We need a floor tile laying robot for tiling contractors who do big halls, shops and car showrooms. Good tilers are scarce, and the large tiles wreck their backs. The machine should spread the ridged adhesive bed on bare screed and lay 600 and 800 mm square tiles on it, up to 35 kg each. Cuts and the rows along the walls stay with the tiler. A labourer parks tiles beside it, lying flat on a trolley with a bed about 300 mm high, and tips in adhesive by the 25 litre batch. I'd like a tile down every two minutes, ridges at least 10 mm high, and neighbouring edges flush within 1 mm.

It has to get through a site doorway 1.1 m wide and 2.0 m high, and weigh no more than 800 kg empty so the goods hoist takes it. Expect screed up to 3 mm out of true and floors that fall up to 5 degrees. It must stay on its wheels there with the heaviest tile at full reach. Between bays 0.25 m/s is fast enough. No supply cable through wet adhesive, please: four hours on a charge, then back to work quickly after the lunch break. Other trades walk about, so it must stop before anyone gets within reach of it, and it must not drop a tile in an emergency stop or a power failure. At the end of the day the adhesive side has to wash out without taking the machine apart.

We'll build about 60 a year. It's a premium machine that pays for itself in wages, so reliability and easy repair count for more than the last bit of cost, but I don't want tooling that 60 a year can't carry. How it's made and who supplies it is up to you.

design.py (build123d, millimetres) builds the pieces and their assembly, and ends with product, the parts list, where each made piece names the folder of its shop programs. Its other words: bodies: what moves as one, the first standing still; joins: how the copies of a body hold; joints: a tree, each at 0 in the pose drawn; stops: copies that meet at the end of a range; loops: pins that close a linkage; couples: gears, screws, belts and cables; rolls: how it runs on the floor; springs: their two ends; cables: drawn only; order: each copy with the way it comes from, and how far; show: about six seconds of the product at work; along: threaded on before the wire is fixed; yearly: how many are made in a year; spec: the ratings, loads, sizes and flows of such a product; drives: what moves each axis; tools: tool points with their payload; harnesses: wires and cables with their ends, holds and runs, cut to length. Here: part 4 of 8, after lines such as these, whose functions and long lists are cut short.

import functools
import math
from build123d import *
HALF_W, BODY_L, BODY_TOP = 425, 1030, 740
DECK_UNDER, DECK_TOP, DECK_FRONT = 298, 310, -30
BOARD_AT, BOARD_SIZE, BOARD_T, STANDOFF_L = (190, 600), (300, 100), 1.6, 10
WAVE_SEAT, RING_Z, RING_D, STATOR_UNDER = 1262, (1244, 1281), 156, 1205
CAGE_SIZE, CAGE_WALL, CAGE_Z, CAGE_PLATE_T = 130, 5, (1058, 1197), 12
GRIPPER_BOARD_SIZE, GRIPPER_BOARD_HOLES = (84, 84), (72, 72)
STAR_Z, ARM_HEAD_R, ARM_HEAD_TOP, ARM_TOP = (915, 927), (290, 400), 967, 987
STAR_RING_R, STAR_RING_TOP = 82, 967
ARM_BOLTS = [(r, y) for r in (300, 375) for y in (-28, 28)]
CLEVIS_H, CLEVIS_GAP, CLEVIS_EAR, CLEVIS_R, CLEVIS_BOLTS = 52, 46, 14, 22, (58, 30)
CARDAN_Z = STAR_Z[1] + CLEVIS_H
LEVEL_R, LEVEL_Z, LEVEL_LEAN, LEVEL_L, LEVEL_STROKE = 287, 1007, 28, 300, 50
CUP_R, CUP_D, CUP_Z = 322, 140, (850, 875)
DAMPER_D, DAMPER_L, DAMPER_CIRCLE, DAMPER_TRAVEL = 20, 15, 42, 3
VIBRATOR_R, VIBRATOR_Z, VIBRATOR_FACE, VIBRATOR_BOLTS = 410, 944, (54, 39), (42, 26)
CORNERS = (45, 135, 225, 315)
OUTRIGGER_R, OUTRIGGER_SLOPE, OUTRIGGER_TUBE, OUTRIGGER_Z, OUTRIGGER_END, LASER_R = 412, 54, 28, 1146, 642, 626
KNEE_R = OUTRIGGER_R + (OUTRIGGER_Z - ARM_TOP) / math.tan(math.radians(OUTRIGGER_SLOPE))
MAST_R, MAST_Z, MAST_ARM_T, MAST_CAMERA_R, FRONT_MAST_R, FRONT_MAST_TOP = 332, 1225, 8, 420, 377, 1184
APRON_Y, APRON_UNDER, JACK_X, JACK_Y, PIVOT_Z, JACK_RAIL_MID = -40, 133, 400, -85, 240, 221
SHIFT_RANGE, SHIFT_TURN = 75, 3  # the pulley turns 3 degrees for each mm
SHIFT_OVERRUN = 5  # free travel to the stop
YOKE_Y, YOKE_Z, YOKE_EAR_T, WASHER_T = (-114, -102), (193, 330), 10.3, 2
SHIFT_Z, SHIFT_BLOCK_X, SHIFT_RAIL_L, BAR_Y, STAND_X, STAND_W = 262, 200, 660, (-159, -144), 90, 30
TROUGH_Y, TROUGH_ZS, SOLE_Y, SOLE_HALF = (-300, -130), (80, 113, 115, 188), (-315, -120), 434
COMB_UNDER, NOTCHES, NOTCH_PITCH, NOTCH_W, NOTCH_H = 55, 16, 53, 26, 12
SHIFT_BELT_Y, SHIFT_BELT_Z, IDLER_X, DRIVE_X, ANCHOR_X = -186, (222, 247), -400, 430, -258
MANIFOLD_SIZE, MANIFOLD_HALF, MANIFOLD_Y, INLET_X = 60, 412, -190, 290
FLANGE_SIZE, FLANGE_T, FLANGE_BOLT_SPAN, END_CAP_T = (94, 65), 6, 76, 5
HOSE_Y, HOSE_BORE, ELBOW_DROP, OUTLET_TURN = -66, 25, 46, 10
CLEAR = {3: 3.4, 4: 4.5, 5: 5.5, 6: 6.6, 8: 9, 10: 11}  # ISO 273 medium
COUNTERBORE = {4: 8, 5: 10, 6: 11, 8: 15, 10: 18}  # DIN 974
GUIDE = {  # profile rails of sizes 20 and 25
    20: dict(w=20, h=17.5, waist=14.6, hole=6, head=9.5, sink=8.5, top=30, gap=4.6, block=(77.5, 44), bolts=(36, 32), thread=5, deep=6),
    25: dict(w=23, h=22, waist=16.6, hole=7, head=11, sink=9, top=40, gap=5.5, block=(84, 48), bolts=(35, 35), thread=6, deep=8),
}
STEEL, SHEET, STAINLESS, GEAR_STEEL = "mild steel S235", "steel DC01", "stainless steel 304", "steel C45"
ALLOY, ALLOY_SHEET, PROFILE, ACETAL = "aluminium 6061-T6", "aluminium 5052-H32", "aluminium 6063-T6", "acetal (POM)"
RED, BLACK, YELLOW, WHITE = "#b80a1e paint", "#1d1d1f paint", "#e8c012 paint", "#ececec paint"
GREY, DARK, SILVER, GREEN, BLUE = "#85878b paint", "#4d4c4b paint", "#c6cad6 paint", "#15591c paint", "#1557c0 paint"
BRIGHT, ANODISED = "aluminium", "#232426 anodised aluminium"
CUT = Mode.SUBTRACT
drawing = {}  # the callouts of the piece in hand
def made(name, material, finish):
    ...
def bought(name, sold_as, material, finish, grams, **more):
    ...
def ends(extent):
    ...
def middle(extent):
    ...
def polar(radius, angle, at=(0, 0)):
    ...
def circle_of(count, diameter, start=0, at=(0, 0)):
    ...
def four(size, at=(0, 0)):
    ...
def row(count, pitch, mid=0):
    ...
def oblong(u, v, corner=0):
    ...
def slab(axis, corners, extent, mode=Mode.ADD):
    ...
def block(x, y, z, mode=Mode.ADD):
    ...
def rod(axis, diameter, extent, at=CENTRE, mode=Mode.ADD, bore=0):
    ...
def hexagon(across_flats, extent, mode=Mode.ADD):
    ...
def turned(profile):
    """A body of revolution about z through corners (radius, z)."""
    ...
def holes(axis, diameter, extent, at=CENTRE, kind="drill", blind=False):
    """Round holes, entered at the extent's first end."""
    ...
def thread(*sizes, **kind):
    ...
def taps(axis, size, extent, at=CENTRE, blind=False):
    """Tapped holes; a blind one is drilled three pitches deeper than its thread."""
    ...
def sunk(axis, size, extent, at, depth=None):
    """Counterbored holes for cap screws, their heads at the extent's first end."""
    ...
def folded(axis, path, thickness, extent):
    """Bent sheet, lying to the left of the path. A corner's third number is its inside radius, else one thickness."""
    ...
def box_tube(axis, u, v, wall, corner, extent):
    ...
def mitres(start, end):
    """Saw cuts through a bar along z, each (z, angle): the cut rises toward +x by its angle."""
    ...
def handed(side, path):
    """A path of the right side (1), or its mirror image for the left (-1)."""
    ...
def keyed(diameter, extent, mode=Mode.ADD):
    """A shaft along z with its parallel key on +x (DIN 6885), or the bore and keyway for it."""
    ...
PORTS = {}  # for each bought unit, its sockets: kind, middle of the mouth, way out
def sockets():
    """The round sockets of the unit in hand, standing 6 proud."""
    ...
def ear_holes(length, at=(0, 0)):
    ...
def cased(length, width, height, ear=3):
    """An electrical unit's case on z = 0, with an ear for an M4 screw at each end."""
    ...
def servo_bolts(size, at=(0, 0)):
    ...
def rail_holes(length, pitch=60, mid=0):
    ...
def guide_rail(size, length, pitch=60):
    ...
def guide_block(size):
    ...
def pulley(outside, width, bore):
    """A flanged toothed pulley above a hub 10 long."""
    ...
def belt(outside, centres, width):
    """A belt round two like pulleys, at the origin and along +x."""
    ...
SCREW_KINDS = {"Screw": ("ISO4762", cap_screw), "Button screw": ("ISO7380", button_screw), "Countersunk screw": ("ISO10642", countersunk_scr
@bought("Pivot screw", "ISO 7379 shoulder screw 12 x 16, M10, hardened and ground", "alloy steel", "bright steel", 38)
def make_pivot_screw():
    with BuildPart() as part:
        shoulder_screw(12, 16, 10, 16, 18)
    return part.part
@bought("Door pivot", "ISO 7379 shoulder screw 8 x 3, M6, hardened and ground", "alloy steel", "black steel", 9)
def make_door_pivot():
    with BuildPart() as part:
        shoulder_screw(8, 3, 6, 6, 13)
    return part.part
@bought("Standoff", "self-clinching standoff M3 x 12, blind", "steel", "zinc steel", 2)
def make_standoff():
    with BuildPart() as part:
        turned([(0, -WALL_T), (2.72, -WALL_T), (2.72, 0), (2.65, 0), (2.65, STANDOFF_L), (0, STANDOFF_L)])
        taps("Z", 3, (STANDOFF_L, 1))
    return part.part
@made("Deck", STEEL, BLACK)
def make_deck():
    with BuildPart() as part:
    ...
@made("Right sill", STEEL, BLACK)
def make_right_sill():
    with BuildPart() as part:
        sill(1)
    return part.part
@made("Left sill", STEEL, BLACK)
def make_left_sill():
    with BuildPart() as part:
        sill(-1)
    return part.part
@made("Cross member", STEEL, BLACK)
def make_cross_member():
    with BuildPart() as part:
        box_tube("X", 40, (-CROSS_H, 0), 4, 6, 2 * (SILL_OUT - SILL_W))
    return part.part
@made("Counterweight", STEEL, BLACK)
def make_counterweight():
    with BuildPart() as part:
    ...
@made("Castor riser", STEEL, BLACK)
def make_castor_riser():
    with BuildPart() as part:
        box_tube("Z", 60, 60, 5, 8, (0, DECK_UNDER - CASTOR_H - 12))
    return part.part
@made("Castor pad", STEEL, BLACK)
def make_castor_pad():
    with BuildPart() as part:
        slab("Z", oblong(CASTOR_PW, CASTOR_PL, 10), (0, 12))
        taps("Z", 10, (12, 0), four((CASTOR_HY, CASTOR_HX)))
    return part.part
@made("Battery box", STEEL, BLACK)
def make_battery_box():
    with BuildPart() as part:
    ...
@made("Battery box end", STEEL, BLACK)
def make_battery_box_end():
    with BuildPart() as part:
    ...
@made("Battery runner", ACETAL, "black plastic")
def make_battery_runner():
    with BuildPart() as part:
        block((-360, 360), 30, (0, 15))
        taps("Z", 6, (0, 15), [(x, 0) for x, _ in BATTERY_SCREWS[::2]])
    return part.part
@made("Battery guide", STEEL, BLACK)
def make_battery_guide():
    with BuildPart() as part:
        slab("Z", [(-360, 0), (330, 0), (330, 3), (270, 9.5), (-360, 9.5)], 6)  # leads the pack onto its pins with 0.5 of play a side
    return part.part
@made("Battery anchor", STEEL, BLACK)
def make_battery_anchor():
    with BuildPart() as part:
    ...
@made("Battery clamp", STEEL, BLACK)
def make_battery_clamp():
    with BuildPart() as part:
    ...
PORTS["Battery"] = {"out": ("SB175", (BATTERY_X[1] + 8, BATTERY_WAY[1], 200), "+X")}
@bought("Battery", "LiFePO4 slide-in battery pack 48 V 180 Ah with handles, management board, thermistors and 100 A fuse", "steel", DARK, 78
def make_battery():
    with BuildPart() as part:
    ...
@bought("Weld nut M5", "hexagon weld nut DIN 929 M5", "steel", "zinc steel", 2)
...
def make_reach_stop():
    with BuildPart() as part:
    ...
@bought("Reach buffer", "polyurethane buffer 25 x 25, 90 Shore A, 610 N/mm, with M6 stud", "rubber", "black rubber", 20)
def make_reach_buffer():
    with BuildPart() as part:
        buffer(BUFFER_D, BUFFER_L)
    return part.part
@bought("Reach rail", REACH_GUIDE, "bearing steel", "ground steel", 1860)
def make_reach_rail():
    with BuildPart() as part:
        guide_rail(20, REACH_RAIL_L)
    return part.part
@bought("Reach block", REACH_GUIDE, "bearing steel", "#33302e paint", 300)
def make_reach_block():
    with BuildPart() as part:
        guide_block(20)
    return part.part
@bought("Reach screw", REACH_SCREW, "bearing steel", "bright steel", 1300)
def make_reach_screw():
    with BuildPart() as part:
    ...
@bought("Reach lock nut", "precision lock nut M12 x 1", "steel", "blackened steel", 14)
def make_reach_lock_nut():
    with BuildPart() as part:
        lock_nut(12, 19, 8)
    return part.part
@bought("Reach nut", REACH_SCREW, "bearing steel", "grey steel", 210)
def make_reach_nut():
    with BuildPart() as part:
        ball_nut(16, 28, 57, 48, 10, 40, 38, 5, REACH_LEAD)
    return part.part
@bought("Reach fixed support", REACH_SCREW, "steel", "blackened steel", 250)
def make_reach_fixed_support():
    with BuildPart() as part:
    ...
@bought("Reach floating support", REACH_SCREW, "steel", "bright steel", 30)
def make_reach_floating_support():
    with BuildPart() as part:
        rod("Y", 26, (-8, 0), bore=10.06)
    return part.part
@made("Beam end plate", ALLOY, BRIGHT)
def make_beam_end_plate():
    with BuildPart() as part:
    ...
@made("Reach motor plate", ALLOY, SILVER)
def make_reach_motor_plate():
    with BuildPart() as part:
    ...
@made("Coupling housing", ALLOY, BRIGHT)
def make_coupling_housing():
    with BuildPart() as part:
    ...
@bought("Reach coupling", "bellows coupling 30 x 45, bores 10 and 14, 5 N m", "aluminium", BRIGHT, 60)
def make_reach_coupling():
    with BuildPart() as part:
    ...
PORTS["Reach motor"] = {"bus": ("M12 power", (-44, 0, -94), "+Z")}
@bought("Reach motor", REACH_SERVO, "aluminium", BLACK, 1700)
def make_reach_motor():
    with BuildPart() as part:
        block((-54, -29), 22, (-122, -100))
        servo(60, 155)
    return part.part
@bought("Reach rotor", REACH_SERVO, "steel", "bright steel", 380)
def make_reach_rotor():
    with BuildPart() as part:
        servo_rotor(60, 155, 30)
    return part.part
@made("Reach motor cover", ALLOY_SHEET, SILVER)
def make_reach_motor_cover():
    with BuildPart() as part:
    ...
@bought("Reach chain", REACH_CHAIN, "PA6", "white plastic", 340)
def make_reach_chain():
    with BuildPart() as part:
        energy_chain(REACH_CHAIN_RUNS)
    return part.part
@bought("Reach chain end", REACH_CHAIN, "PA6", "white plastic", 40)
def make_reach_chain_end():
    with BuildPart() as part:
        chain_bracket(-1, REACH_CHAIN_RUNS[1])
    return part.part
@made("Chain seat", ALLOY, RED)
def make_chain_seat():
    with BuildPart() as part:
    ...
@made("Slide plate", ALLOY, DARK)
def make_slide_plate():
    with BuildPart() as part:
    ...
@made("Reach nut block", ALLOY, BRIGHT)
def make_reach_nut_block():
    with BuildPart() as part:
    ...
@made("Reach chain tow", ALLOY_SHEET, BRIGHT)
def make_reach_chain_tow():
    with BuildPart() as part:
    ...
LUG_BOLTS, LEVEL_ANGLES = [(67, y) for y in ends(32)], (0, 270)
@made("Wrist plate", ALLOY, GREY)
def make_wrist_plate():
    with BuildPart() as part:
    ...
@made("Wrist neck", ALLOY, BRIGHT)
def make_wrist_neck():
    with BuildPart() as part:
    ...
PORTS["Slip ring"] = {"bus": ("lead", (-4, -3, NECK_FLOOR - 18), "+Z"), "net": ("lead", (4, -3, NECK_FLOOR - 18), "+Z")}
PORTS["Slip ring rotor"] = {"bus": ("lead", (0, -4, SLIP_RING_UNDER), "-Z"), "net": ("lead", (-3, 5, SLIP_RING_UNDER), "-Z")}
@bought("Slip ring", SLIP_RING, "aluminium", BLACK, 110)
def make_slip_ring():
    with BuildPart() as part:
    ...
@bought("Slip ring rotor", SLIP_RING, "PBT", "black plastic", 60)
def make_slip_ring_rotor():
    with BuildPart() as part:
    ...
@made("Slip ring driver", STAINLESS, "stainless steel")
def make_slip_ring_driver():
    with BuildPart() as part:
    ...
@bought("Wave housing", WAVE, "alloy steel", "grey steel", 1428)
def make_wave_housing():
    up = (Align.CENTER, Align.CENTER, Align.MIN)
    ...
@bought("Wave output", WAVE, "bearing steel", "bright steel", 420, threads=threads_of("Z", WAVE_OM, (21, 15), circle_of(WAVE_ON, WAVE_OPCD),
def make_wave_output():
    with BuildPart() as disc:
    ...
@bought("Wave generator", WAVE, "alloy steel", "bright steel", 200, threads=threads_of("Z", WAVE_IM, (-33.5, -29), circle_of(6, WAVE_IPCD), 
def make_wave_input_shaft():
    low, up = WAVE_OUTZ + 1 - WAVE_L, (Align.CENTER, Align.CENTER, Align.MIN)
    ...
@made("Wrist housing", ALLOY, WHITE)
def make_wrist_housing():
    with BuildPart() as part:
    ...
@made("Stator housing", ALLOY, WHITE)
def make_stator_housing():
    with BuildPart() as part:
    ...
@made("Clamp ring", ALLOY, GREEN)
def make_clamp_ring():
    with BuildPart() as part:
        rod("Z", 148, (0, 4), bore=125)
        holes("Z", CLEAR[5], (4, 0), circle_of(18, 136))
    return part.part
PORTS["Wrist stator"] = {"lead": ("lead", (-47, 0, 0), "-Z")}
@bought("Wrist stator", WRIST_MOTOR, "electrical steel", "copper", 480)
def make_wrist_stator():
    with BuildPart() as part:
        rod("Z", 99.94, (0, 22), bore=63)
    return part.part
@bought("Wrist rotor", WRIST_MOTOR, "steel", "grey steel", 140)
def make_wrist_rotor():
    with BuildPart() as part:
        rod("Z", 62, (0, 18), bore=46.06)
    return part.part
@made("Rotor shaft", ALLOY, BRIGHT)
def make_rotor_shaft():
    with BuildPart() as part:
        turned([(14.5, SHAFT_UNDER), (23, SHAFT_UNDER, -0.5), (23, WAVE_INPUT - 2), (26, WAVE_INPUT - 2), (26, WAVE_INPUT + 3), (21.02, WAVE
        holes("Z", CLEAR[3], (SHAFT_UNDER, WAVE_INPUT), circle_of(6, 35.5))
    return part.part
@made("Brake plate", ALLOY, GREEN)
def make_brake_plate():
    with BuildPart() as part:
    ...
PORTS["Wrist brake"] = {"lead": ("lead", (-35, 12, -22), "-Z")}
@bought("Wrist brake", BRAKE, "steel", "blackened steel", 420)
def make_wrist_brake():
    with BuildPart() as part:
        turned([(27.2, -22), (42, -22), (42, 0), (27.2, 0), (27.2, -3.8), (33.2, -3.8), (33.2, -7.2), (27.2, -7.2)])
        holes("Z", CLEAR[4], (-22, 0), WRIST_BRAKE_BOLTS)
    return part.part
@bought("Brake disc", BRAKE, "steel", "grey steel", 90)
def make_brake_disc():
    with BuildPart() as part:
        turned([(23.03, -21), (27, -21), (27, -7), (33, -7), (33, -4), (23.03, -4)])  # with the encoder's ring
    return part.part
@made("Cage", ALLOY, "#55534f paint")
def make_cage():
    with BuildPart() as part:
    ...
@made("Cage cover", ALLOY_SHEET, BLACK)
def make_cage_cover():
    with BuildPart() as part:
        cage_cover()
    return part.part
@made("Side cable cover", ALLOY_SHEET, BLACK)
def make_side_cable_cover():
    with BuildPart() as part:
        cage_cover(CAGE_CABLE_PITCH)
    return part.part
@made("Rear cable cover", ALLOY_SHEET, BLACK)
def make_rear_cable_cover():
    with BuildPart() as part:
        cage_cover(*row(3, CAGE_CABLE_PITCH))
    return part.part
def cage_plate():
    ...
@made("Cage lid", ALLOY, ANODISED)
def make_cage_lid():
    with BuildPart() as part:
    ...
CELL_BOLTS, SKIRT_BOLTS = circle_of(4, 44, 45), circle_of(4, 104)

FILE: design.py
@made("Cage floor", ALLOY, ANODISED)
def make_cage_floor():
    with BuildPart() as part:
        cage_plate()
        sunk("Z", 6, CAGE_PLATE_T, CELL_BOLTS)
        sunk("Z", 4, CAGE_PLATE_T, SKIRT_BOLTS)
        taps("Z", 3, CAGE_PLATE_T, four(GRIPPER_BOARD_HOLES))
        slab("Z", oblong((28, 55), (-22, -9), 6.5), CAGE_PLATE_T, CUT)  # for the load cell's lead
    return part.part


@bought("Board spacer", "hexagon standoff M3 x 8, male and female", "brass", "brass", 2)
def make_board_spacer():
    with BuildPart() as part:
        hexagon(5.5, (0, 8))
        rod("Z", 3, (-6, 0))
        taps("Z", 3, (8, 2))
        thread("Z", 3, (0, -6))
    return part.part


@made("Gripper board", "FR4", "green plastic")
def make_gripper_board():
    with BuildPart() as part:
        block(*GRIPPER_BOARD_SIZE, (0, BOARD_T))
        holes("Z", 3.2, (BOARD_T, 0), four(GRIPPER_BOARD_HOLES))
    return part.part


@made("Cardan skirt", ALLOY, SILVER)
def make_cardan_skirt():
    with BuildPart() as part:
        top = CAGE_Z[0]
        turned([(65, top - 58), (69, top - 58), (69, top - 46), (59, top), (46, top), (46, top - 12), (56, top - 12)])
        taps("Z", 4, (top, top - 12), SKIRT_BOLTS)
    return part.part


CELL_UNDER = CARDAN_Z + CLEVIS_H
PORTS["Load cell"] = {"lead": ("lead", (35, -15, CAGE_Z[0]), "+Z")}


@bought("Load cell", "tension and compression load cell 5 kN, 80 x 27, with amplifier, 24 V", "stainless steel", "stainless steel", 650)
def make_load_cell():
    with BuildPart() as part:
        rod("Z", 80, (CELL_UNDER, CAGE_Z[0]))
        taps("Z", 6, (CAGE_Z[0], CAGE_Z[0] - 12), CELL_BOLTS)
        taps("Z", 6, (CELL_UNDER, CELL_UNDER + 12), four(CLEVIS_BOLTS[::-1]))
    return part.part


# Cardan joints: the three share their clevises, crosses, bushes and pins

@made("Clevis", ALLOY, BRIGHT)
def make_clevis():
    with BuildPart() as part:
        outside = CLEVIS_GAP + 2 * CLEVIS_EAR
        side = [(36, 0), (36, 10), (CLEVIS_R, 10), (CLEVIS_R, CLEVIS_H + CLEVIS_R, CLEVIS_R)]
        slab("Y", side + handed(-1, side), outside)
        block(80, CLEVIS_GAP, (10, CLEVIS_H + CLEVIS_R), CUT)
        holes("Y", 14, outside, [(0, CLEVIS_H)], "ream")
        holes("Z", CLEAR[6], (0, 10), four(CLEVIS_BOLTS))
    return part.part


@bought("Clevis bush", "flanged composite bush 12 x 14 x 15", "bronze", "bronze", 6)
def make_clevis_bush():
    with BuildPart() as part:
        turned([(6, -1), (10, -1), (10, 0), (7.02, 0), (7.02, CLEVIS_EAR, -0.4), (6, CLEVIS_EAR)])
    return part.part


CROSS = CLEVIS_GAP - 2.1


@made("Cardan cross", "aluminium 7075-T6", ANODISED)
def make_cardan_cross():
    with BuildPart() as part:
        slab("Z", oblong(CROSS, CROSS, -8), 26)
        for axis in "XY":
            for side in (1, -1):
                taps(axis, 10, (side * CROSS / 2, side * (CROSS / 2 - 16.5)), blind=True)
    return part.part


# Levelling cylinders, along z from their lower pivot. Their force sensors and the load cell add up to the force on the tile:
# the lift stops and the cups vent when it pulls with 400 N more than the tile weighs.

CYLINDER = "electric cylinder 1 kN, stroke 50, ball screw 12 x 4, force sensor, parallel 48 V 100 W servo with brake, drive, absolute encoder and CAN"
PORTS["Cylinder"] = {"bus": ("M12 power", (-63, 29, 120), "+Y")}
ROD_END = LEVEL_L - 26


@bought("Cylinder", CYLINDER, "aluminium", "#d5d8e2 paint", 2500)
def make_cylinder():
    with BuildPart() as part:
        slab("Z", oblong((-92, 38), 74, -9), (CLEVIS_H, 98))  # belt housing
        slab("Z", oblong(62, 62, -7), (98, ROD_END - 28))
        slab("Z", oblong((-86, -40), 46, -5), (98, 200))  # motor
        slab("Z", oblong(63, 63, -7), (ROD_END - 38, ROD_END - 28))  # end cap
        rod("Z", 6, (98, 102), four((59, 59)) + four((45, 45), (-63, 0)))  # screw heads of barrel and motor
        for side in (1, -1):
            for x in ends(14):
                block(row(2, 4, x), (side * 28, side * 31), (118, 228), CUT)  # sensor slots
            rod("Y", 11, (side * 23, side * 25), [(-63, z) for z in (140, 175)])
        for y in ends(14):
            block((28, 31), row(2, 4, y), (118, 228), CUT)
        rod("Z", 28.08, (ROD_END - 120 - LEVEL_STROKE / 2, ROD_END), mode=CUT)
        rod("Z", 36.08, (ROD_END - 120 - LEVEL_STROKE / 2, ROD_END - 90 + LEVEL_STROKE / 2), mode=CUT)
        taps("Z", 6, (CLEVIS_H, CLEVIS_H + 12), four(CLEVIS_BOLTS[::-1]))
        sockets()
    return part.part


@bought("Cylinder rod", CYLINDER, "steel", "chrome", 420)
def make_cylinder_rod():
    with BuildPart() as part:
        rod("Z", 28, (ROD_END - 120, ROD_END))
        rod("Z", 36, (ROD_END - 120, ROD_END - 90))  # ball nut
        taps("Z", 12, (ROD_END, ROD_END - 20))
    return part.part


@made("Rod collar", ALLOY, BLUE)
def make_rod_collar():
    with BuildPart() as part:
        turned([(6.25, 0), (20, 0, -1), (20, 10, -1), (6.25, 10)])
    return part.part


BALL_JOINT = "axial ball joint with M12 and M10 studs, preloaded, 20 degrees"


@bought("Ball socket", BALL_JOINT, "steel", "chrome", 130)
def make_ball_socket():
    with BuildPart() as part:
        turned([(0, -42), (6, -42), (6, -16), (19, -16, -1), (19, 5, -2), (0, 5)])
        Sphere(8.03, mode=CUT)
        thread("Z", 12, (-16, -42))
    return part.part


@bought("Ball stud", BALL_JOINT, "steel", "chrome", 40)
def make_ball_stud():
    with BuildPart() as part:
        Sphere(8)
        turned([(0, 0), (3.5, 0), (3.5, 10), (12, 12), (12, 16), (5, 16), (5, 30), (0, 30)])
        thread("Z", 10, (16, 30))
    return part.part


LUG_SEAT = polar(LEVEL_L + 16, 90 + LEVEL_LEAN, (LEVEL_R, LEVEL_Z))  # where the ball stud bears

@made("Cylinder lug", ALLOY, "#d9dade paint")
def make_cylinder_lug():
    with BuildPart() as part:
        top, (outer, inner) = RING_Z[1] + 32, (polar(along, LEVEL_LEAN, LUG_SEAT) for along in (22, -15))
        slab("Y", [(58, RING_Z[1]), (inner[0] - 14, RING_Z[1], 12), inner, outer, (outer[0], top), (58, top)], 52)
        sunk("Z", 8, (top, RING_Z[1]), LUG_BOLTS)
        stud = Plane((LUG_SEAT[0], 0, LUG_SEAT[1]), z_dir=(-math.sin(math.radians(LEVEL_LEAN)), 0, math.cos(math.radians(LEVEL_LEAN))))
        for diameter, depth in ((10, 15), (8.5, 19.5)):
            with BuildSketch(stud):
                Circle(diameter / 2)
            extrude(amount=depth, mode=CUT)
        drawing["slanted"] = [{"at": tuple(stud.origin), "along": tuple(stud.z_dir), "d": 8.5, "depth": 19.5, "tap": 10, "tap_depth": 15}]
    return part.part


# ---------------------------------------------------------------- Cup frame; each arm's pieces lie along +x

CUP_BOLTS, SEAT_BOLTS = circle_of(3, DAMPER_CIRCLE, 0, (CUP_R, 0)), four(CLEVIS_BOLTS, (LEVEL_R, 0))
VACUUM_UNIT_R, SEAT_START, SEAT_END, SEAT_TOP = 215, LEVEL_R - 42, FRONT_MAST_R - 15, LEVEL_Z - CLEVIS_H
HUB_BOLTS = circle_of(4, 100, 22.5)


@made("Star plate", ALLOY, BLACK)
def make_star_plate():
    with BuildPart() as part:
        z = STAR_Z[::-1]
        rim = []
        for angle in range(0, 360, 45):
            reach, half = (ARM_HEAD_R[1] - 10, 36) if angle in CORNERS else {0: (SEAT_END, 38), 270: (SEAT_END, 38), 180: (300, 38), 90: (104, 38)}[angle]
            rim += swung([(reach, -half), (reach, half), (88.9, 38) if half == 38 else (89.7, 36)], angle)
        slab("Z", rim, z)
        for angle in CORNERS:
            slab("Z", [(*p, 9) for p in swung([(120, -9), (215, -9), (215, 9), (120, 9)], angle)], z, CUT)  # cable way
            taps("Z", 6, z, swung(ARM_BOLTS, angle))
            taps("Z", 6, z, swung(CUP_BOLTS, angle))
        taps("Z", 6, z, four(CLEVIS_BOLTS) + [h for a in LEVEL_ANGLES for h in swung(SEAT_BOLTS, a)])
        taps("Z", 4, z, ear_holes(130, (-VACUUM_UNIT_R, 0)) + HUB_BOLTS)
    return part.part


@made("Arm channel", ALLOY_SHEET, BLACK)
def make_arm_channel():
    with BuildPart() as part:
        folded("X", [(31, STAR_Z[1]), (31, ARM_TOP - 4), (-31, ARM_TOP - 4), (-31, STAR_Z[1])], 3, (STAR_RING_R, ARM_HEAD_R[0]))
    return part.part


@made("Star ring", ALLOY, BLACK)
def make_star_ring():
    with BuildPart() as part:
        slab("Z", circle_of(8, 2 * STAR_RING_R / math.cos(math.radians(22.5)), 22.5), (STAR_Z[1], STAR_RING_TOP))  # leads the six channels' moments round the centre clevis
        holes("Z", 112, (STAR_RING_TOP, STAR_Z[1]))
    return part.part


@made("Seat channel", ALLOY_SHEET, BLACK)
def make_seat_channel():
    with BuildPart() as part:
        folded("X", [(32, STAR_Z[1]), (32, STAR_RING_TOP), (-32, STAR_RING_TOP), (-32, STAR_Z[1])], 3, (STAR_RING_R, SEAT_START))  # closes a levelling cylinder's arm to a box
    return part.part


@made("Arm head", ALLOY, GREY)
def make_arm_head():
    with BuildPart() as part:
        z = (ARM_HEAD_TOP, STAR_Z[1])
        slab("Z", oblong(ARM_HEAD_R, 72, 2), z)
        block(ARM_HEAD_R, 30, (z[0], z[1] + 6), CUT)  # cable way
        for side in (1, -1):
            holes("Y", 4, (side * 36, side * 30), [(r, middle(z)) for r in (325, 395)], blind=True)
        holes("Z", CLEAR[6], z, ARM_BOLTS)
    return part.part


PORTS["Vibrator"] = {"lead": ("lead", (0, 0, 0), "-X")}


@bought("Vibrator", "eccentric vibration motor 48 V 15 W, 150 N, sealed", "aluminium", WHITE, 260)
def make_vibrator():
    with BuildPart() as part:
        slab("X", oblong(*VIBRATOR_FACE, 4), (0, 32))
        holes("X", CLEAR[4], (32, 0), four(VIBRATOR_BOLTS))
        holes("X", COUNTERBORE[4], (32, 27), four(VIBRATOR_BOLTS))
    return part.part


@made("Outrigger seat", ALLOY, GREY)
def make_outrigger_seat():
    with BuildPart() as part:
        z = (ARM_TOP, ARM_HEAD_TOP)
        half = [(ARM_HEAD_R[0], 36), (390, 36), (402, 22, 8), (440, 22)]
        slab("Z", half + [(p[0], -p[1], *p[2:]) for p in half[::-1]], z)
        slab("Z", oblong((OUTRIGGER_R - 13, OUTRIGGER_R + 11), 20, 6), z, CUT)  # cable ways
        slab("Z", oblong((OUTRIGGER_R - 32, OUTRIGGER_R), 20, 6), (z[1], z[0] - 5), CUT)
        holes("Z", 20, z, [(MAST_R, 0)])
        sunk("Z", 6, z, ARM_BOLTS, 6)
        for side in (1, -1):
            holes("Y", 3, (side * 36, side * 32), four((50, 10), (338, middle(z))), blind=True)
    return part.part


STRUT_L = (OUTRIGGER_Z - ARM_TOP) / math.sin(math.radians(OUTRIGGER_SLOPE))
EYE_R, HEAD_BOLT_RS, CAMERA_BOLTS = 560, (584, LASER_R), 42


@made("Outrigger strut", PROFILE, GREY)
def make_outrigger_strut():
    with BuildPart() as part:
        box_tube("Z", OUTRIGGER_TUBE, OUTRIGGER_TUBE, 2, 2, (-30, STRUT_L + 30))
        mitres((0, 90 - OUTRIGGER_SLOPE), (STRUT_L, -OUTRIGGER_SLOPE / 2))
    return part.part


@made("Outrigger beam", PROFILE, GREY)
def make_outrigger_beam():
    with BuildPart() as part:
        half = OUTRIGGER_TUBE / 2
        box_tube("Z", OUTRIGGER_TUBE, OUTRIGGER_TUBE, 2, 2, (-30, OUTRIGGER_END - KNEE_R + 30))
        mitres((0, OUTRIGGER_SLOPE / 2), (OUTRIGGER_END - KNEE_R, 0))
        holes("X", CLEAR[5], (half, half - 2), [(0, r - KNEE_R) for r in HEAD_BOLT_RS])
        holes("X", 10, (-half, 2 - half), [(0, r - KNEE_R) for r in HEAD_BOLT_RS])  # the heads pass the upper wall
        holes("X", 16, (half, half - 2), [(0, EYE_R - KNEE_R)])
    return part.part


@bought("Outrigger plug", "ribbed tube plug 28 x 28", "LDPE", "grey plastic", 4)
def make_outrigger_plug():
    with BuildPart() as part:
        slab("X", oblong(OUTRIGGER_TUBE, OUTRIGGER_TUBE, 2), (0, 2))
        block((-9, 0), OUTRIGGER_TUBE - 4, OUTRIGGER_TUBE - 4)
    return part.part


CORNER_HEAD = "corner sensor head: laser height gauge with edge camera, PoE 48 V 5 W"
PORTS["Corner camera"] = {"lead": ("lead", (EYE_R, 0, 0), "+Z")}


@bought("Laser gauge", CORNER_HEAD, "aluminium", "stainless steel", 300)
def make_laser_gauge():
    with BuildPart() as part:
        turned([(0, -66), (22, -66), (22, -70), (35, -70, -2), (35, -8, 4), (22, -6), (22, 0), (0, 0)])
        taps("Z", 5, (0, -10))
    return part.part


@bought("Corner camera", CORNER_HEAD, "aluminium", WHITE, 180)
def make_corner_camera():
    with BuildPart() as part:
        slab("Y", oblong((LASER_R - 88, LASER_R - 35), (-62, -6), -6), 52)
        block((LASER_R - 76, LASER_R - 22), 26, (-6, 0))
        rod("Z", 26, (-62, -58), [(LASER_R - 61, 0)], CUT)
        for side in (1, -1):
            rod("Y", 3, (side * 26, side * 24.5), four((38, 40), (LASER_R - 61.5, -34)), CUT)  # lid screws
        taps("Z", 5, (0, -9), [(HEAD_BOLT_RS[0], 0)])
    return part.part


@made("Camera mast", PROFILE, GREY)
def make_camera_mast():
    with BuildPart() as part:
        box_tube("Z", 40, 40, 2, 2, (ARM_TOP, MAST_Z))
        slab("Y", oblong(24, (MAST_Z - 58, MAST_Z - 12), 5), (-20, -18), CUT)
        holes("X", 16, (20, 18), [(0, MAST_Z - 22)])  # for the camera's lead
    return part.part


@made("Mast arm", ALLOY, GREY)
def make_mast_arm():
    with BuildPart() as part:
        z = (MAST_ARM_T, 0)
        slab("Z", oblong((MAST_R - 23, MAST_CAMERA_R + 24), 46, 2), z)
        holes("Z", 16, z, [(MAST_CAMERA_R, 0)])
        holes("Z", CLEAR[4], z, circle_of(2, CAMERA_BOLTS, 45, (MAST_CAMERA_R, 0)))
    return part.part


@bought("Mast grommet", "open grommet for hole 16, wall 2, bore 12", "rubber", "black rubber", 1)
def make_mast_grommet():
    with BuildPart() as part:
        grommet(16, 2, 12)
    return part.part


@bought("Camera", "area camera 5 MP with ring light in a dust housing, PoE 48 V 5 W", "aluminium", "#7f8288 paint", 420)
def make_camera():
    with BuildPart() as part:
        slab("Z", oblong(68, 68, 3), (0, 66))
        for axis in "XY":
            for side in (1, -1):
                rod(axis, 3.5, (side * 32.5, side * 34), four((54, 54), (0, 33)), CUT)  # lid screws
        rod("Z", 14, (0, 3), [(23, -23)], CUT)  # lens
        taps("Z", 4, (0, 7), circle_of(2, CAMERA_BOLTS))
    return part.part


MAST_FOOT_BOLTS = four((16, 52), (-32, 0))


@made("Front mast", PROFILE, GREY)
def make_front_mast():
    with BuildPart() as part:
        box_tube("Z", 30, 30, 2, 2, (STAR_Z[0] + 5, FRONT_MAST_TOP))
    return part.part


@made("Front mast foot", ALLOY, GREY)
def make_front_mast_foot():
    with BuildPart() as part:
        slab("Z", [(-50, -38, 3), (-14, -38, 6), (25, -23, 6), (25, 23, 6), (-14, 38, 6), (-50, 38, 3)], (0, 12))
        slab("Z", oblong(30.1, 30.1, 1), (0, 12), CUT)
        holes("Z", CLEAR[6], (12, 0), MAST_FOOT_BOLTS)
    return part.part


@made("Front mast cap", ALLOY, GREY)
def make_front_mast_cap():
    with BuildPart() as part:
        slab("Z", oblong(60, 34, 4), (0, 4))
        holes("Z", 14, (4, 0))
        holes("Z", CLEAR[4], (4, 0), circle_of(2, CAMERA_BOLTS))
    return part.part


@made("Cylinder seat", ALLOY, GREY)
def make_cylinder_seat():
    with BuildPart() as part:
        z = (SEAT_TOP, STAR_Z[1])
        slab("Z", oblong((SEAT_START, SEAT_END), 80, 2), z)
        holes("Z", CLEAR[6], z, SEAT_BOLTS)
        holes("X", 4, (SEAT_END, SEAT_END - 6), four((64, 14), (0, middle(z))), blind=True)
        taps("Z", 6, (SEAT_TOP, SEAT_TOP - 15), [(FRONT_MAST_R + x, y) for x, y in MAST_FOOT_BOLTS], blind=True)
    return part.part


# Cup, mount and vibrator hang as one on three rubber dampers: the vibrator shakes the tile, and spares the frame and its sensors.
CUP_PORT_Z, CUP_MOUNT_TOP, DAMPER_UNDER = 897, STAR_Z[0] - DAMPER_TRAVEL, STAR_Z[0] - DAMPER_L
CUP_SCREW_Z, CUP_FLAT, CUP_FLAT_UNDER = DAMPER_UNDER - 7, 35, CUP_Z[1] + 6
VIBRATOR_ARM_T, VIBRATOR_ARM_BOLTS = 8, [(y, 892) for y in ends(22)]


@bought("Cup damper", "bonded rubber mount 20 x 15, M6 stud and M6 socket, 55 Shore A, 110 N/mm, 300 N", "rubber", "black rubber", 14)
def make_cup_damper():
    with BuildPart() as part:
        buffer(DAMPER_D, DAMPER_L)
        taps("Z", 6, (DAMPER_L, DAMPER_L - 6))
    return part.part


@made("Vibrator arm", ALLOY, SILVER)
def make_vibrator_arm():
    with BuildPart() as part:
        foot, back, top = CUP_R + CUP_FLAT, ARM_HEAD_R[1] + DAMPER_TRAVEL, VIBRATOR_Z + VIBRATOR_FACE[1] / 2
        heel, sole, under = foot + VIBRATOR_ARM_T, CUP_FLAT_UNDER + 1, CUP_MOUNT_TOP - VIBRATOR_ARM_T
        slab("Y", [(foot, sole), (heel, sole), (heel, under, 6.5), (VIBRATOR_R, under, 10), (VIBRATOR_R, top), (back, top), (back, CUP_MOUNT_TOP, 6.5), (foot, CUP_MOUNT_TOP)], VIBRATOR_FACE[0])
        holes("X", CLEAR[5], (foot, heel), VIBRATOR_ARM_BOLTS)
        holes("X", 20, (VIBRATOR_R, back), [(0, VIBRATOR_Z)])  # for the vibrator's lead and its plug
        taps("X", 4, (VIBRATOR_R, back), four(VIBRATOR_BOLTS, (0, VIBRATOR_Z)))
    return part.part


@made("Cup mount", ALLOY, SILVER)
def make_cup_mount():
    with BuildPart() as part:
        under, top, dampers = CUP_Z[1], CUP_MOUNT_TOP, circle_of(3, DAMPER_CIRCLE)
        turned([(0, under), (42, under, -0.5), (42, under + 4), (39, under + 6), (39, top, -0.5), (0, top)])
        rod("Z", 16, (under + 10, top), circle_of(4, 90, 45), CUT)  # flutes
        taps("Z", 12, (under, under + 25), blind=True)
        rod("Z", DAMPER_D + 4, (DAMPER_UNDER, top), dampers, CUT)
        sunk("Z", 6, (under, DAMPER_UNDER), dampers, CUP_SCREW_Z - under)
        block((CUP_FLAT, CUP_D), CUP_D, (CUP_FLAT_UNDER, top), CUT)  # the vibrator arm's seat
        taps("X", 5, (CUP_FLAT, CUP_FLAT - 10), VIBRATOR_ARM_BOLTS, blind=True)
        holes("X", 12, (-39, -37), [(0, CUP_PORT_Z)], "counterbore", True)
        holes("X", 5, (-37, 0), [(0, CUP_PORT_Z)], blind=True)
        taps("X", 6, (-37, -29), [(0, CUP_PORT_Z)], blind=True)
    return part.part


@bought("Suction cup", "flat suction plate 140, nitrile on aluminium, hollow M12 stud, 550 N", "rubber NBR", "#8e9094 rubber", 330)
def make_suction_cup():
    with BuildPart() as part:
        r, high = CUP_D / 2, CUP_Z[1] - CUP_Z[0]
        turned([(3, 6), (r - 14, 6), (r - 6, 0), (r, 0, 1), (r, 7, 3), (r - 6, 10), (r - 6, 17, 3), (r - 14, 20), (40, high), (6, high), (6, high + 18), (3, high + 18)])
        thread("Z", 12, (high, high + 18))
    return part.part


PORTS["Hose fitting"] = {"hose": ("fitting", (0, 0, 18), "+Z")}


@bought("Hose fitting", "push-in fitting M6 for 6 mm tube", "brass", "nickel", 8)
def make_hose_fitting():
    with BuildPart() as part:
        turned([(1.5, -6), (3, -6), (3, 0), (5.5, 0), (5.5, 18), (3, 18), (3, 6), (1.5, 6)])
        thread("Z", 6, (0, -6))
    return part.part


PORTS["Vacuum unit"] = {"power": ("M8", (-71, 18, 30), "-X"), "hose": ("fitting", (-65, -18, 30), "-X")}
PORTS["Sensor hub"] = {"feed": ("M12 power", (12, 66, -18), "+Y"), "net": ("M12 8", (-12, 66, -18), "+Y"), "front": ("M12 8", (0, -66, -18), "-Y"),
                       "pump": ("M8", (-66, 12, -18), "-X"), "vacuum": ("fitting", (-60, -12, -18), "-X")}
for corner in CORNERS:
    for user, kind, radius, aside, level in (("head", "M12 8", 66, -17, -12), ("vibrator", "M8", 66, 0, -9), ("camera", "M12 8", 66, 17, -12), ("cup", "fitting", 60, 0, -25)):
        PORTS["Sensor hub"][f"{user} {corner}"] = (kind, (*swung([(radius, aside)], corner)[0], level), (*polar(1, corner), 0))


@bought("Vacuum unit", "diaphragm vacuum pump 24 V 30 W with filter, tank, check valve, vent valve, vacuum switch, 36 Wh reserve battery and 2 W sounder", "aluminium", BLACK, 1500)
def make_vacuum_unit():
    with BuildPart() as part:
        cased(130, 70, 90)  # the lift moves only while the switch sees vacuum; if the supply fails with a tile held, the reserve battery runs pump and sounder. It charges while the pump rests
    return part.part


@bought("Sensor hub", "sensor and actuator hub 48 V and 24 V with a PoE switch that steps up from 24 V, CAN, outputs limited to 1.5 A and four-way vacuum distributor, IP65", "PBT", "black plastic", 420)
def make_sensor_hub():
    with BuildPart() as part:
        slab("Z", circle_of(8, 120 / math.cos(math.radians(22.5)), 22.5), (-34, 0))
        holes("Z", CLEAR[4], (-34, 0), HUB_BOLTS)
        sockets()
    return part.part


# ---------------------------------------------------------------- Spreader

JACK_RAIL_L = 176
JACK_BOLTS, JACK_FOOT = circle_of(3, 34, 270), DECK_TOP + 8


@made("Apron", STEEL, BLACK)
def make_apron():
    with BuildPart() as part:
        y = (APRON_Y, DECK_FRONT)
        right = [(340, 230, 10), (360, APRON_UNDER), (HALF_W, APRON_UNDER), (HALF_W, DECK_TOP)]
        slab("Y", right + handed(-1, right), y)
        for x in row(5, 130):
            slab("Y", oblong(row(2, 100, x), (252, 284), 16), y, CUT)  # lightening
        taps("Y", 5, y, [(x, z) for x in ends(2 * JACK_X) for z in rail_holes(JACK_RAIL_L, mid=JACK_RAIL_MID)])
    return part.part


@made("Jack shelf", STEEL, BLACK)
def make_jack_shelf():
    with BuildPart() as part:
        slab("Z", [(-25, -26, 10), (25, -26, 10), (25, 72), (-25, 72)], (0, 8))
        holes("Z", 20, (8, 0))
        holes("Z", CLEAR[5], (8, 0), JACK_BOLTS)
    return part.part


JACK = "electric screw cylinder 500 N, stroke 90, 48 V 100 W servo with brake, drive, absolute encoder and CAN"
PORTS["Jack motor"] = {"right": ("M12 power", (-18, 38, 91), "+Y"), "left": ("M12 power", (18, 38, 91), "+Y")}


@bought("Jack body", JACK, "aluminium", SILVER, 260)
def make_jack_body():
    with BuildPart() as part:
        turned([(8.04, 0), (23, 0), (23, 38, -1), (8.04, 38)])
        taps("Z", 5, (0, 10), JACK_BOLTS)
        rod("Z", 7, (38, 60), circle_of(2, 36, 45))  # tie posts
    return part.part


@bought("Jack lantern", JACK, "aluminium", BLUE, 50)
def make_jack_lantern():
    with BuildPart() as part:
        rod("Z", 26, (38, 60), bore=16.2)
    return part.part


@bought("Jack motor", JACK, "aluminium", "#a9abb0 paint", 750)
def make_jack_motor():
    with BuildPart() as part:
        slab("Z", oblong(62, 64, 3), (60, 122))
        rod("Z", 16.2, (60, 115), mode=CUT)
        for axis, face in (("X", 31), ("X", -31), ("Y", -32)):
            rod(axis, 3.5, (face, face * 0.95), four((50, 50), (0, 91)), CUT)  # lid screws
        sockets()
    return part.part


SADDLE_H = 56


@bought("Jack rod", JACK, "steel", "chrome", 210)
def make_jack_rod():
    with BuildPart() as part:
        foot = PIVOT_Z + SADDLE_H / 2 - JACK_FOOT
        rod("Z", 16, (foot, 88))
        rod("Z", 8, (foot - 12, foot))
        thread("Z", 8, (foot, foot - 12))
    return part.part


JACK_GUIDE = "profile rail and carriage 20, standard, 176 long, 17.8 kN"


@bought("Jack rail", JACK_GUIDE, "bearing steel", "ground steel", 370)
def make_jack_rail():
    with BuildPart() as part:
        guide_rail(20, JACK_RAIL_L)
    return part.part


@bought("Jack block", JACK_GUIDE, "bearing steel", "#33302e paint", 300)
def make_jack_block():
    with BuildPart() as part:
        guide_block(20)
    return part.part


@made("Saddle", ALLOY, DARK)
def make_saddle():
    with BuildPart() as part:
        slab("Y", oblong(48, SADDLE_H, 2), 30)
        sunk("Y", 5, (-15, 15), four(GUIDE[20]["bolts"][::-1]), 10)
        taps("Y", 10, (-15, 15))
        taps("Z", 8, (SADDLE_H / 2, SADDLE_H / 2 - 14.5), blind=True)
    return part.part


@bought("Thrust washer", "bronze thrust washer 12 x 40 x 2", "bronze", "bronze", 18)
def make_thrust_washer():
    with BuildPart() as part:
        rod("Z", 40, (0, WASHER_T), bore=12.1)
    return part.part


@bought("Disc spring", "disc spring DIN 2093 A25, 25 x 12.2 x 1.5, 2.05 high when free", "spring steel", "black steel", 4)
def make_disc_spring():
    with BuildPart() as part:
        turned([(12.5, 0), (12.5, 1.5), (6.1, 1.7), (6.1, 0.2)])  # squeezed by 0.35, it holds the yoke free of play with 2.5 kN
    return part.part


SHIFT_BLOCK_BOLTS = [h for x in ends(2 * SHIFT_BLOCK_X) for h in four(GUIDE[20]["bolts"], (x, SHIFT_Z))]
LIMIT_XS, LIMIT_Z, SLOPE_SENSOR_X, SPREADER_BOX_X, ANCHOR_Z = (-170, 65), 304, -295, 270, (195, 207)
ANCHOR_BOLTS = [(x, middle(ANCHOR_Z)) for x in row(2, 50, ANCHOR_X)]
BELT_CLAMP_BOLTS = four((60, 39), (ANCHOR_X, middle(SHIFT_BELT_Z)))
SHIFT_PULLEY_D = 37
BELT_FRONT = SHIFT_BELT_Y - SHIFT_PULLEY_D / 2 - 1.7


@made("Spreader yoke", ALLOY, SILVER)
def make_spreader_yoke():
    with BuildPart() as part:
        under, top = YOKE_Z
        right = [(360, under), (375, PIVOT_Z - 25), (HALF_W, PIVOT_Z - 25, 6), (HALF_W, PIVOT_Z + 25, 6), (362, PIVOT_Z + 25, 8), (362, top)]
        slab("Y", right + handed(-1, right), YOKE_Y)
        for side in (1, -1):  # the ears are milled to thickness
            block((side * (JACK_X - 26), side * HALF_W), (YOKE_Y[0], YOKE_Y[1] - YOKE_EAR_T), YOKE_Z, CUT)
        holes("Y", 12.05, YOKE_Y, [(-JACK_X, PIVOT_Z)], "ream")
        holes("Y", 5, YOKE_Y, [(x, top - 7) for x in row(7, 60, -30)])
        slab("Y", oblong(row(2, 22, JACK_X), row(2, 12.2, PIVOT_Z), 6.1), YOKE_Y, CUT)
        sunk("Y", 5, YOKE_Y[::-1], SHIFT_BLOCK_BOLTS, 5.5)
        holes("Y", CLEAR[5], YOKE_Y, ANCHOR_BOLTS)
        holes("Y", 14, YOKE_Y, [(x, LIMIT_Z) for x in LIMIT_XS])
        holes("Y", CLEAR[4], YOKE_Y, [(x, LIMIT_Z) for mid in LIMIT_XS for x in row(2, 70, mid)])
        taps("Z", 4, (top, top - 10), ear_holes(100, (SLOPE_SENSOR_X, middle(YOKE_Y))) + ear_holes(150, (SPREADER_BOX_X, middle(YOKE_Y))), blind=True)
    return part.part


PORTS["Shift sensor"] = {"lead": ("lead", (0, 0, 0), "+Y")}
PORTS["Slope sensor"] = {"bus": ("M8", (30, 14.5, -6), "-Z")}
PORTS["Spreader box"] = {"in": ("M12 power", (-64, 8, 40), "+Z"), "shift": ("M12 power", (-81, 13, 22), "-X"),
                         **{name: ("M8", (x, 14.5, -6), "-Z") for name, x in (("limit 2", -20), ("limit 1", 10), ("slope", 40))}}


@bought("Shift sensor", "magnetic home and limit sensor 24 V, 100 long", "aluminium", SILVER, 110)
def make_shift_sensor():
    with BuildPart() as part:
        block(100, (-5, 0), 26)
        slab("Z", oblong(100, (-38, 0), 2), (-7, 9))
        rod("Z", 6, (7, 9), [(30, -20)], CUT)
        taps("Y", 4, (0, -9), [(x, 0) for x in ends(70)])
    return part.part


@bought("Target magnet", "neodymium block magnet 10 x 4 x 3, epoxy coated", "steel", "black steel", 1)
def make_target_magnet():
    with BuildPart() as part:
        block(10, 4, (0, 3))
    return part.part


@bought("Slope sensor", "two-axis inclinometer 24 V, CAN, IP67", "aluminium", SILVER, 260)
def make_slope_sensor():
    with BuildPart() as part:
        cased(100, 44, 36)
    return part.part


@bought("Spreader box", "junction box for 48 V, 24 V and CAN with three sensor inputs, fused 4 A, IP67", "aluminium", SILVER, 300)
def make_spreader_box():
    with BuildPart() as part:
        cased(150, 44, 34)
    return part.part


@made("Belt anchor", ALLOY, BRIGHT)
def make_belt_anchor():
    with BuildPart() as part:
        (under, top), sides = ANCHOR_Z, row(2, 80, ANCHOR_X)
        slab("X", [(YOKE_Y[0], under), (YOKE_Y[0], top), (BELT_FRONT, top), (BELT_FRONT, 260), (BELT_FRONT - 10, 260), (BELT_FRONT - 10, under)], sides)
        stop = -STAND_X - STAND_W / 2 - SHIFT_RANGE - SHIFT_OVERRUN  # the bar stand meets this nose, and the idler post the other side, before a carriage leaves its rail
        slab("Z", [(sides[1], BELT_FRONT - 10), (stop, BAR_Y[0]), (stop, BAR_Y[1]), (sides[1], YOKE_Y[0])], ANCHOR_Z)
        taps("Y", 5, (YOKE_Y[0], YOKE_Y[0] - 14), ANCHOR_BOLTS, blind=True)
        sunk("Y", 4, (BELT_FRONT - 10, BELT_FRONT), BELT_CLAMP_BOLTS)
    return part.part


@bought("Belt clamp", "toothed clamp plate for HTD 5M belt, 25 wide", "aluminium", BRIGHT, 70)
def make_belt_clamp():
    with BuildPart() as part:
        block(80, (0, 8), 50)
        taps("Y", 4, (0, 8), four((60, 39)))
    return part.part


SHIFT_GUIDE = "profile rail 20, 660 long, with two wiped carriages, 17.8 kN"


@bought("Shift rail", SHIFT_GUIDE, "bearing steel", "ground steel", 1460)
def make_shift_rail():
    with BuildPart() as part:
        guide_rail(20, SHIFT_RAIL_L)
    return part.part


@bought("Shift block", SHIFT_GUIDE, "bearing steel", "#33302e paint", 300)
def make_shift_block():
    with BuildPart() as part:
        guide_block(20)
    return part.part


STAND_BOLTS = [(x, middle(BAR_Y)) for mid in ends(2 * STAND_X) for x in row(2, 16, mid)]
PILLAR_BOLTS = [(x, SHIFT_BELT_Y) for x in (DRIVE_X - 54, DRIVE_X - 41)]
EDGE_ARM_BOLTS = [(x, -147) for x in (-412, -392)]
OUTLETS = [(x, MANIFOLD_Y) for x in row(NOTCHES, 50)]
MANIFOLD_BACK, MANIFOLD_Z = MANIFOLD_Y + MANIFOLD_SIZE / 2, TROUGH_ZS[0] + 3 + MANIFOLD_SIZE / 2
MANIFOLD_INLET, FLANGE_BOLTS = [(INLET_X, MANIFOLD_Z)], circle_of(2, FLANGE_BOLT_SPAN)
CAP_WINDOW_Y, CAP_WINDOW_TOP = row(2, FLANGE_SIZE[0] + 1, MANIFOLD_Y), MANIFOLD_Z + FLANGE_SIZE[1] / 2 + 0.5
SOLE_BOLTS = [(x, y) for x in row(5, 175) for y in (TROUGH_Y[0] + 20, TROUGH_Y[1] - 18)]
COMB_BOLTS = [(y, TROUGH_ZS[0] - 5) for y in (-290, -145)]
COMB_FRONT_BOLTS = [(x, TROUGH_ZS[0] - 5) for x in row(5, 3 * NOTCH_PITCH)]
STRAP_Y, STRAP_ZS = MANIFOLD_Y - FLANGE_BOLT_SPAN / 2, (MANIFOLD_Z, 165)


@made("Rail bar", ALLOY, BRIGHT)
def make_rail_bar():
    with BuildPart() as part:
        block(710, BAR_Y, row(2, 30, SHIFT_Z))
        taps("Y", 5, BAR_Y[::-1], [(x, SHIFT_Z) for x in rail_holes(SHIFT_RAIL_L)])
        holes("Z", CLEAR[6], (SHIFT_Z + 15, SHIFT_Z - 15), STAND_BOLTS)
    return part.part


@made("Bar stand", ALLOY, BLACK)
def make_bar_stand():
    with BuildPart() as part:
        z = (SHIFT_Z - 15, TROUGH_ZS[3])
        block(STAND_W, row(2, 20, middle(BAR_Y)), z)
        holes("Z", CLEAR[6], z, [(x, middle(BAR_Y)) for x in ends(16)])
    return part.part


TROUGH_GREY = "#747371 paint"


LID_NUTS = STAND_BOLTS + PILLAR_BOLTS + EDGE_ARM_BOLTS + [(IDLER_X, SHIFT_BELT_Y)]


@made("Trough lid", STAINLESS, TROUGH_GREY)
def make_trough_lid():
    with BuildPart() as part:
        (front, back), (under, top) = TROUGH_Y, TROUGH_ZS[2:]
        folded("X", [(back, under), (back, top), (front, top), (front, under)], 3, 2 * (HALF_W - 3))
        holes("Z", CLEAR[6], (top, top - 3), LID_NUTS)
        rod("Y", 35, (back, back - 3), MANIFOLD_INLET, CUT)
    return part.part


@made("Lid end", STAINLESS, TROUGH_GREY)
def make_lid_end():
    with BuildPart() as part:
        (front, back), (under, top) = TROUGH_Y, TROUGH_ZS[2:]
        near, far = CAP_WINDOW_Y
        slab("X", [(back, TROUGH_ZS[0], 6), (back, top, 6), (front, top, 6), (front, under), (near, under), (near, CAP_WINDOW_TOP, 2), (far, CAP_WINDOW_TOP, 2), (far, TROUGH_ZS[0])], 3)
        holes("X", CLEAR[6], 3, [(STRAP_Y, STRAP_ZS[1])])
    return part.part


@made("Lid rib", STAINLESS, "stainless steel")
def make_lid_rib():
    with BuildPart() as part:
        front, back, top = TROUGH_Y[0] + 3, TROUGH_Y[1] - 3, TROUGH_ZS[3] - 3
        slab("X", [(back, top - 40), (back, top, -4), (front, top, -4), (front, top - 40)], 3)  # under each bar stand
    return part.part


@made("Stay post", STAINLESS, "stainless steel")
def make_stay_post():
    with BuildPart() as part:
        block(14, 14, (0, TROUGH_ZS[3] - TROUGH_ZS[0] - 6))  # carries pan and sole
        taps("Z", 6, (0, 14), blind=True)
    return part.part


@made("Trough pan", STAINLESS, TROUGH_GREY)
def make_trough_pan():
    with BuildPart() as part:
        (front, back), (under, top) = TROUGH_Y, TROUGH_ZS[:2]
        folded("X", [(front, top), (front, under), (back, under), (back, top)], 3, 2 * (HALF_W - 3))
        holes("Z", 16, (under + 3, under), OUTLETS)
        for side in (1, -1):
            block((side * (MANIFOLD_HALF - 0.5), side * HALF_W), CAP_WINDOW_Y, (under, under + 3), CUT)  # for the manifold's flange
        rod("Y", 35, (back, back - 3), MANIFOLD_INLET, CUT)
        holes("Z", CLEAR[6], (under + 3, under), SOLE_BOLTS)
    return part.part


@made("Pan end", STAINLESS, TROUGH_GREY)
def make_pan_end():
    with BuildPart() as part:
        front, back, (under, top) = TROUGH_Y[0], CAP_WINDOW_Y[0], TROUGH_ZS[:2]
        slab("X", [(front, top), (front, under, 6), (back, under), (back, top)], 3)
    return part.part


@made("Manifold", STAINLESS, TROUGH_GREY)
def make_manifold():
    with BuildPart() as part:
        under = MANIFOLD_Z - MANIFOLD_SIZE / 2  # it alone holds adhesive, 2.4 litres; the trough round it stays dry
        box_tube("X", row(2, MANIFOLD_SIZE, MANIFOLD_Y), row(2, MANIFOLD_SIZE, MANIFOLD_Z), 3, 6, 2 * MANIFOLD_HALF)
        for x, y in OUTLETS:  # they grow from 7 to 10 away from the inlet, so that all give alike
            holes("Z", 7 + round(abs(x - INLET_X) / 110) / 2, (under, under + 3), [(x, y)])
        holes("Y", HOSE_BORE, (MANIFOLD_BACK, MANIFOLD_BACK - 3), MANIFOLD_INLET)
    return part.part


def manifold_rim(thickness):
    slab("X", oblong(*FLANGE_SIZE, 2), (0, thickness))
    slab("X", oblong(MANIFOLD_SIZE - 6, MANIFOLD_SIZE - 6, 3), (0, thickness), CUT)


@made("Manifold flange", STAINLESS, TROUGH_GREY)
def make_manifold_flange():
    with BuildPart() as part:
        manifold_rim(FLANGE_T)
        taps("X", 6, (FLANGE_T, 0), FLANGE_BOLTS)
    return part.part


@made("Manifold gasket", "rubber EPDM", "black rubber")
def make_manifold_gasket():
    with BuildPart() as part:
        manifold_rim(2.5)  # squeezed to 2
        holes("X", CLEAR[6], (2.5, 0), FLANGE_BOLTS)
    return part.part


@made("Manifold end", STAINLESS, TROUGH_GREY)
def make_manifold_end():
    with BuildPart() as part:
        slab("X", oblong(*FLANGE_SIZE, 2), (-END_CAP_T, 0))  # flush in the trough's end; with both off, a brush goes right through the manifold
        holes("X", CLEAR[6], (0, -END_CAP_T), FLANGE_BOLTS)
    return part.part


@made("Trough horn", STAINLESS, TROUGH_GREY)
def make_trough_horn():
    with BuildPart() as part:
        block(30, (0, 55), 30)  # off the robot, the spreader lies on its two horns
    return part.part


@made("Trough strap", STAINLESS, "stainless steel")
def make_trough_strap():
    with BuildPart() as part:
        slab("X", oblong(26, (TROUGH_ZS[0] + 6, STRAP_ZS[1] + 14), 3), 3)
        holes("X", CLEAR[6], 3, [(0, z) for z in STRAP_ZS])
    return part.part


@bought("Inlet elbow", "weld-on hose elbow 32 for hose 25, stainless 304", STAINLESS, "stainless steel", 300)
def make_inlet_elbow():
    with BuildPart() as part:
        elbow(HOSE_Y - MANIFOLD_BACK)
    return part.part


@made("Sole plate", ACETAL, "black plastic")
def make_sole_plate():
    with BuildPart() as part:
        z = (TROUGH_ZS[0], TROUGH_ZS[0] - 10)
        slab("Z", oblong(2 * SOLE_HALF, SOLE_Y, 4), z)
        holes("Z", 18, z, OUTLETS)
        holes("Z", 9.2, z, SOLE_BOLTS)
        taps("Y", 4, (SOLE_Y[0], SOLE_Y[0] + 11), COMB_FRONT_BOLTS, blind=True)
        for side in (1, -1):
            taps("X", 4, (side * SOLE_HALF, side * (SOLE_HALF - 11)), COMB_BOLTS, blind=True)
    return part.part


@bought("Sole sleeve", "flanged compression limiter M6, 9 x 10, flange 16 x 2, stainless", STAINLESS, "stainless steel", 5)
def make_sole_sleeve():
    with BuildPart() as part:
        turned([(3.2, -2), (8, -2), (8, 0), (4.5, 0), (4.5, 10, -0.3), (3.2, 10)])
    return part.part


# The short insert shuts the last notch and its outlet for 800 tiles; with the long one beside it, five are shut for 600.
# Turned over, they fit the comb's other end, which has the same screw holes; left open, those only add thin strings to the bed.
INSERT_XS, INSERT_BACK, INSERT_Z = (SOLE_HALF - 0.2, 362, 155), -175, (COMB_UNDER, TROUGH_ZS[0] - 10)
SHORT_INSERT_BOLTS = [(x, middle(INSERT_Z)) for x in (371, 422)]
LONG_INSERT_BOLTS = [(x, middle(INSERT_Z)) for x in (212, 318)]


def comb_insert(outer, inner, corner, bolts):
    slab("Z", [(inner, SOLE_Y[0]), (outer, SOLE_Y[0], corner), (outer, INSERT_BACK), (inner, INSERT_BACK)], INSERT_Z)
    taps("Y", 4, (SOLE_Y[0], SOLE_Y[0] + 11), bolts, blind=True)


@made("Short insert", ACETAL, "black plastic")
def make_short_insert():
    with BuildPart() as part:
        comb_insert(INSERT_XS[0], INSERT_XS[1], 4, SHORT_INSERT_BOLTS)
    return part.part


@made("Long insert", ACETAL, "black plastic")
def make_long_insert():
    with BuildPart() as part:
        comb_insert(INSERT_XS[1], INSERT_XS[2], 0, LONG_INSERT_BOLTS)
        holes("Z", 18, INSERT_Z, [(x, y) for x, y in SOLE_BOLTS if x > INSERT_XS[2] and y < INSERT_BACK])  # clears the sole's screw heads
    return part.part


@made("Comb", STAINLESS, "#2a2a2b paint")
def make_comb():
    with BuildPart() as part:
        half, front = SOLE_HALF + 3, SOLE_Y[0] - 3
        folded("Z", [(-half, SOLE_Y[1]), (-half, front), (half, front), (half, SOLE_Y[1])], 3, (COMB_UNDER, TROUGH_ZS[0] + 1))
        for x in row(NOTCHES, NOTCH_PITCH):
            block(row(2, NOTCH_W, x), (front, SOLE_Y[0]), (COMB_UNDER, COMB_UNDER + NOTCH_H), CUT)
        holes("Y", CLEAR[4], (front, SOLE_Y[0]), COMB_FRONT_BOLTS)
        holes("Y", CLEAR[4], (front, SOLE_Y[0]), [(side * x, z) for side in (1, -1) for x, z in SHORT_INSERT_BOLTS + LONG_INSERT_BOLTS])
        for side in (1, -1):
            holes("X", CLEAR[4], (side * half, side * SOLE_HALF), COMB_BOLTS)
    return part.part


@made("Drive pillar", ALLOY, BLACK)
def make_drive_pillar():
    with BuildPart() as part:
        z = (256, TROUGH_ZS[3])
        block(row(2, 30, DRIVE_X - 47.5), row(2, 25, SHIFT_BELT_Y), z)
        holes("Z", CLEAR[6], z, PILLAR_BOLTS)
    return part.part


@made("Drive plate", ALLOY, WHITE)
def make_drive_plate():
    with BuildPart() as part:
        slab("Z", oblong((-64, 35), 70, 10), (0, 8))
        holes("Z", 50.3, (8, 0))
        holes("Z", CLEAR[6], (8, 0), [(x - DRIVE_X, 0) for x, _ in PILLAR_BOLTS])
        holes("Z", CLEAR[5], (8, 0), servo_bolts(60))
    return part.part


SHIFT_DRIVE = "servo 48 V 100 W with right-angle gearbox 25:1, drive, absolute encoder and CAN with loop-through socket, flange 60"
PORTS["Shift motor"] = {"bus": ("M12 power", (-201, 0, 74), "-X"), "sensor": ("M8", (-201, 18, 56), "-X")}


@bought("Shift gearbox", SHIFT_DRIVE, "aluminium", WHITE, 1300)
def make_shift_gearbox():
    with BuildPart() as part:
        slab("Z", oblong(64, 64, 8), (0, 14))
        rod("Z", 58, (14, 44))
        slab("Y", [(-52, 44), (30, 44), (30, 104, -18), (-52, 104)], 60)
        rod("Z", 49.96, (-3, 0))
        rod("Z", 14.1, (-3, 20), mode=CUT)
        rod("Z", 30.2, (10, 36), mode=CUT)
        taps("Z", 5, (0, 10), servo_bolts(60))
    return part.part


@bought("Shift motor", SHIFT_DRIVE, "aluminium", SILVER, 900)
def make_shift_motor():
    with BuildPart() as part:
        slab("X", oblong(58, (46, 102), -3), (-195, -52))
        for y in row(4, 12):
            block((-190, -58), row(2, 3, y), (100, 102), CUT)
        rod("Y", 3.5, (-29, -27.5), four((128, 40), (-123, 74)), CUT)  # lid screws
        sockets()
    return part.part


@bought("Shift shaft", SHIFT_DRIVE, "steel", "bright steel", 160)
def make_shift_shaft():
    with BuildPart() as part:
        rod("Z", 30, (10.1, 35.9))
        rod("Z", 14, (-6, 11))
        keyed(14, (-54, -6))
    return part.part


@bought("Shift pulley", "timing pulley HTD 5M, 24 teeth, 25 mm belt, bore 14, keyway", "aluminium 6061", BRIGHT, 80)
def make_shift_pulley():
    with BuildPart() as part:
        pulley(SHIFT_PULLEY_D, 25, 14)
    return part.part


IDLER = "toothed idler HTD 5M, 24 teeth, 25 mm belt, on a ball-bearing eccentric post"

@bought("Idler post", IDLER, "aluminium", WHITE, 150)
def make_idler_post():
    with BuildPart() as part:
        low, high = (z - TROUGH_ZS[3] for z in SHIFT_BELT_Z)
        turned([(3.3, 0), (21, 0), (21, low - 8, -2), (14, low - 8), (14, low - 2.1), (8, low - 2.1), (8, high + 2.1), (14, high + 2.1), (14, high + 8, -1), (3.3, high + 8)])
    return part.part


@bought("Idler wheel", IDLER, "aluminium", WHITE, 70)
def make_idler_wheel():
    with BuildPart() as part:
        r = SHIFT_PULLEY_D / 2
        turned([(8.04, -2), (r + 3, -2), (r + 3, -1), (r, -1), (r, 26), (r + 3, 26), (r + 3, 27), (8.04, 27)])
    return part.part


@bought("Shift belt", "polyurethane timing belt HTD 5M, 25 wide, endless, 1780 long", "TPU", "white plastic", 190, flexible=True)
def make_shift_belt():
    with BuildPart() as part:
        belt(SHIFT_PULLEY_D, DRIVE_X - IDLER_X, 25)
    return part.part


EDGE_SENSOR_ZS = (225, 292)
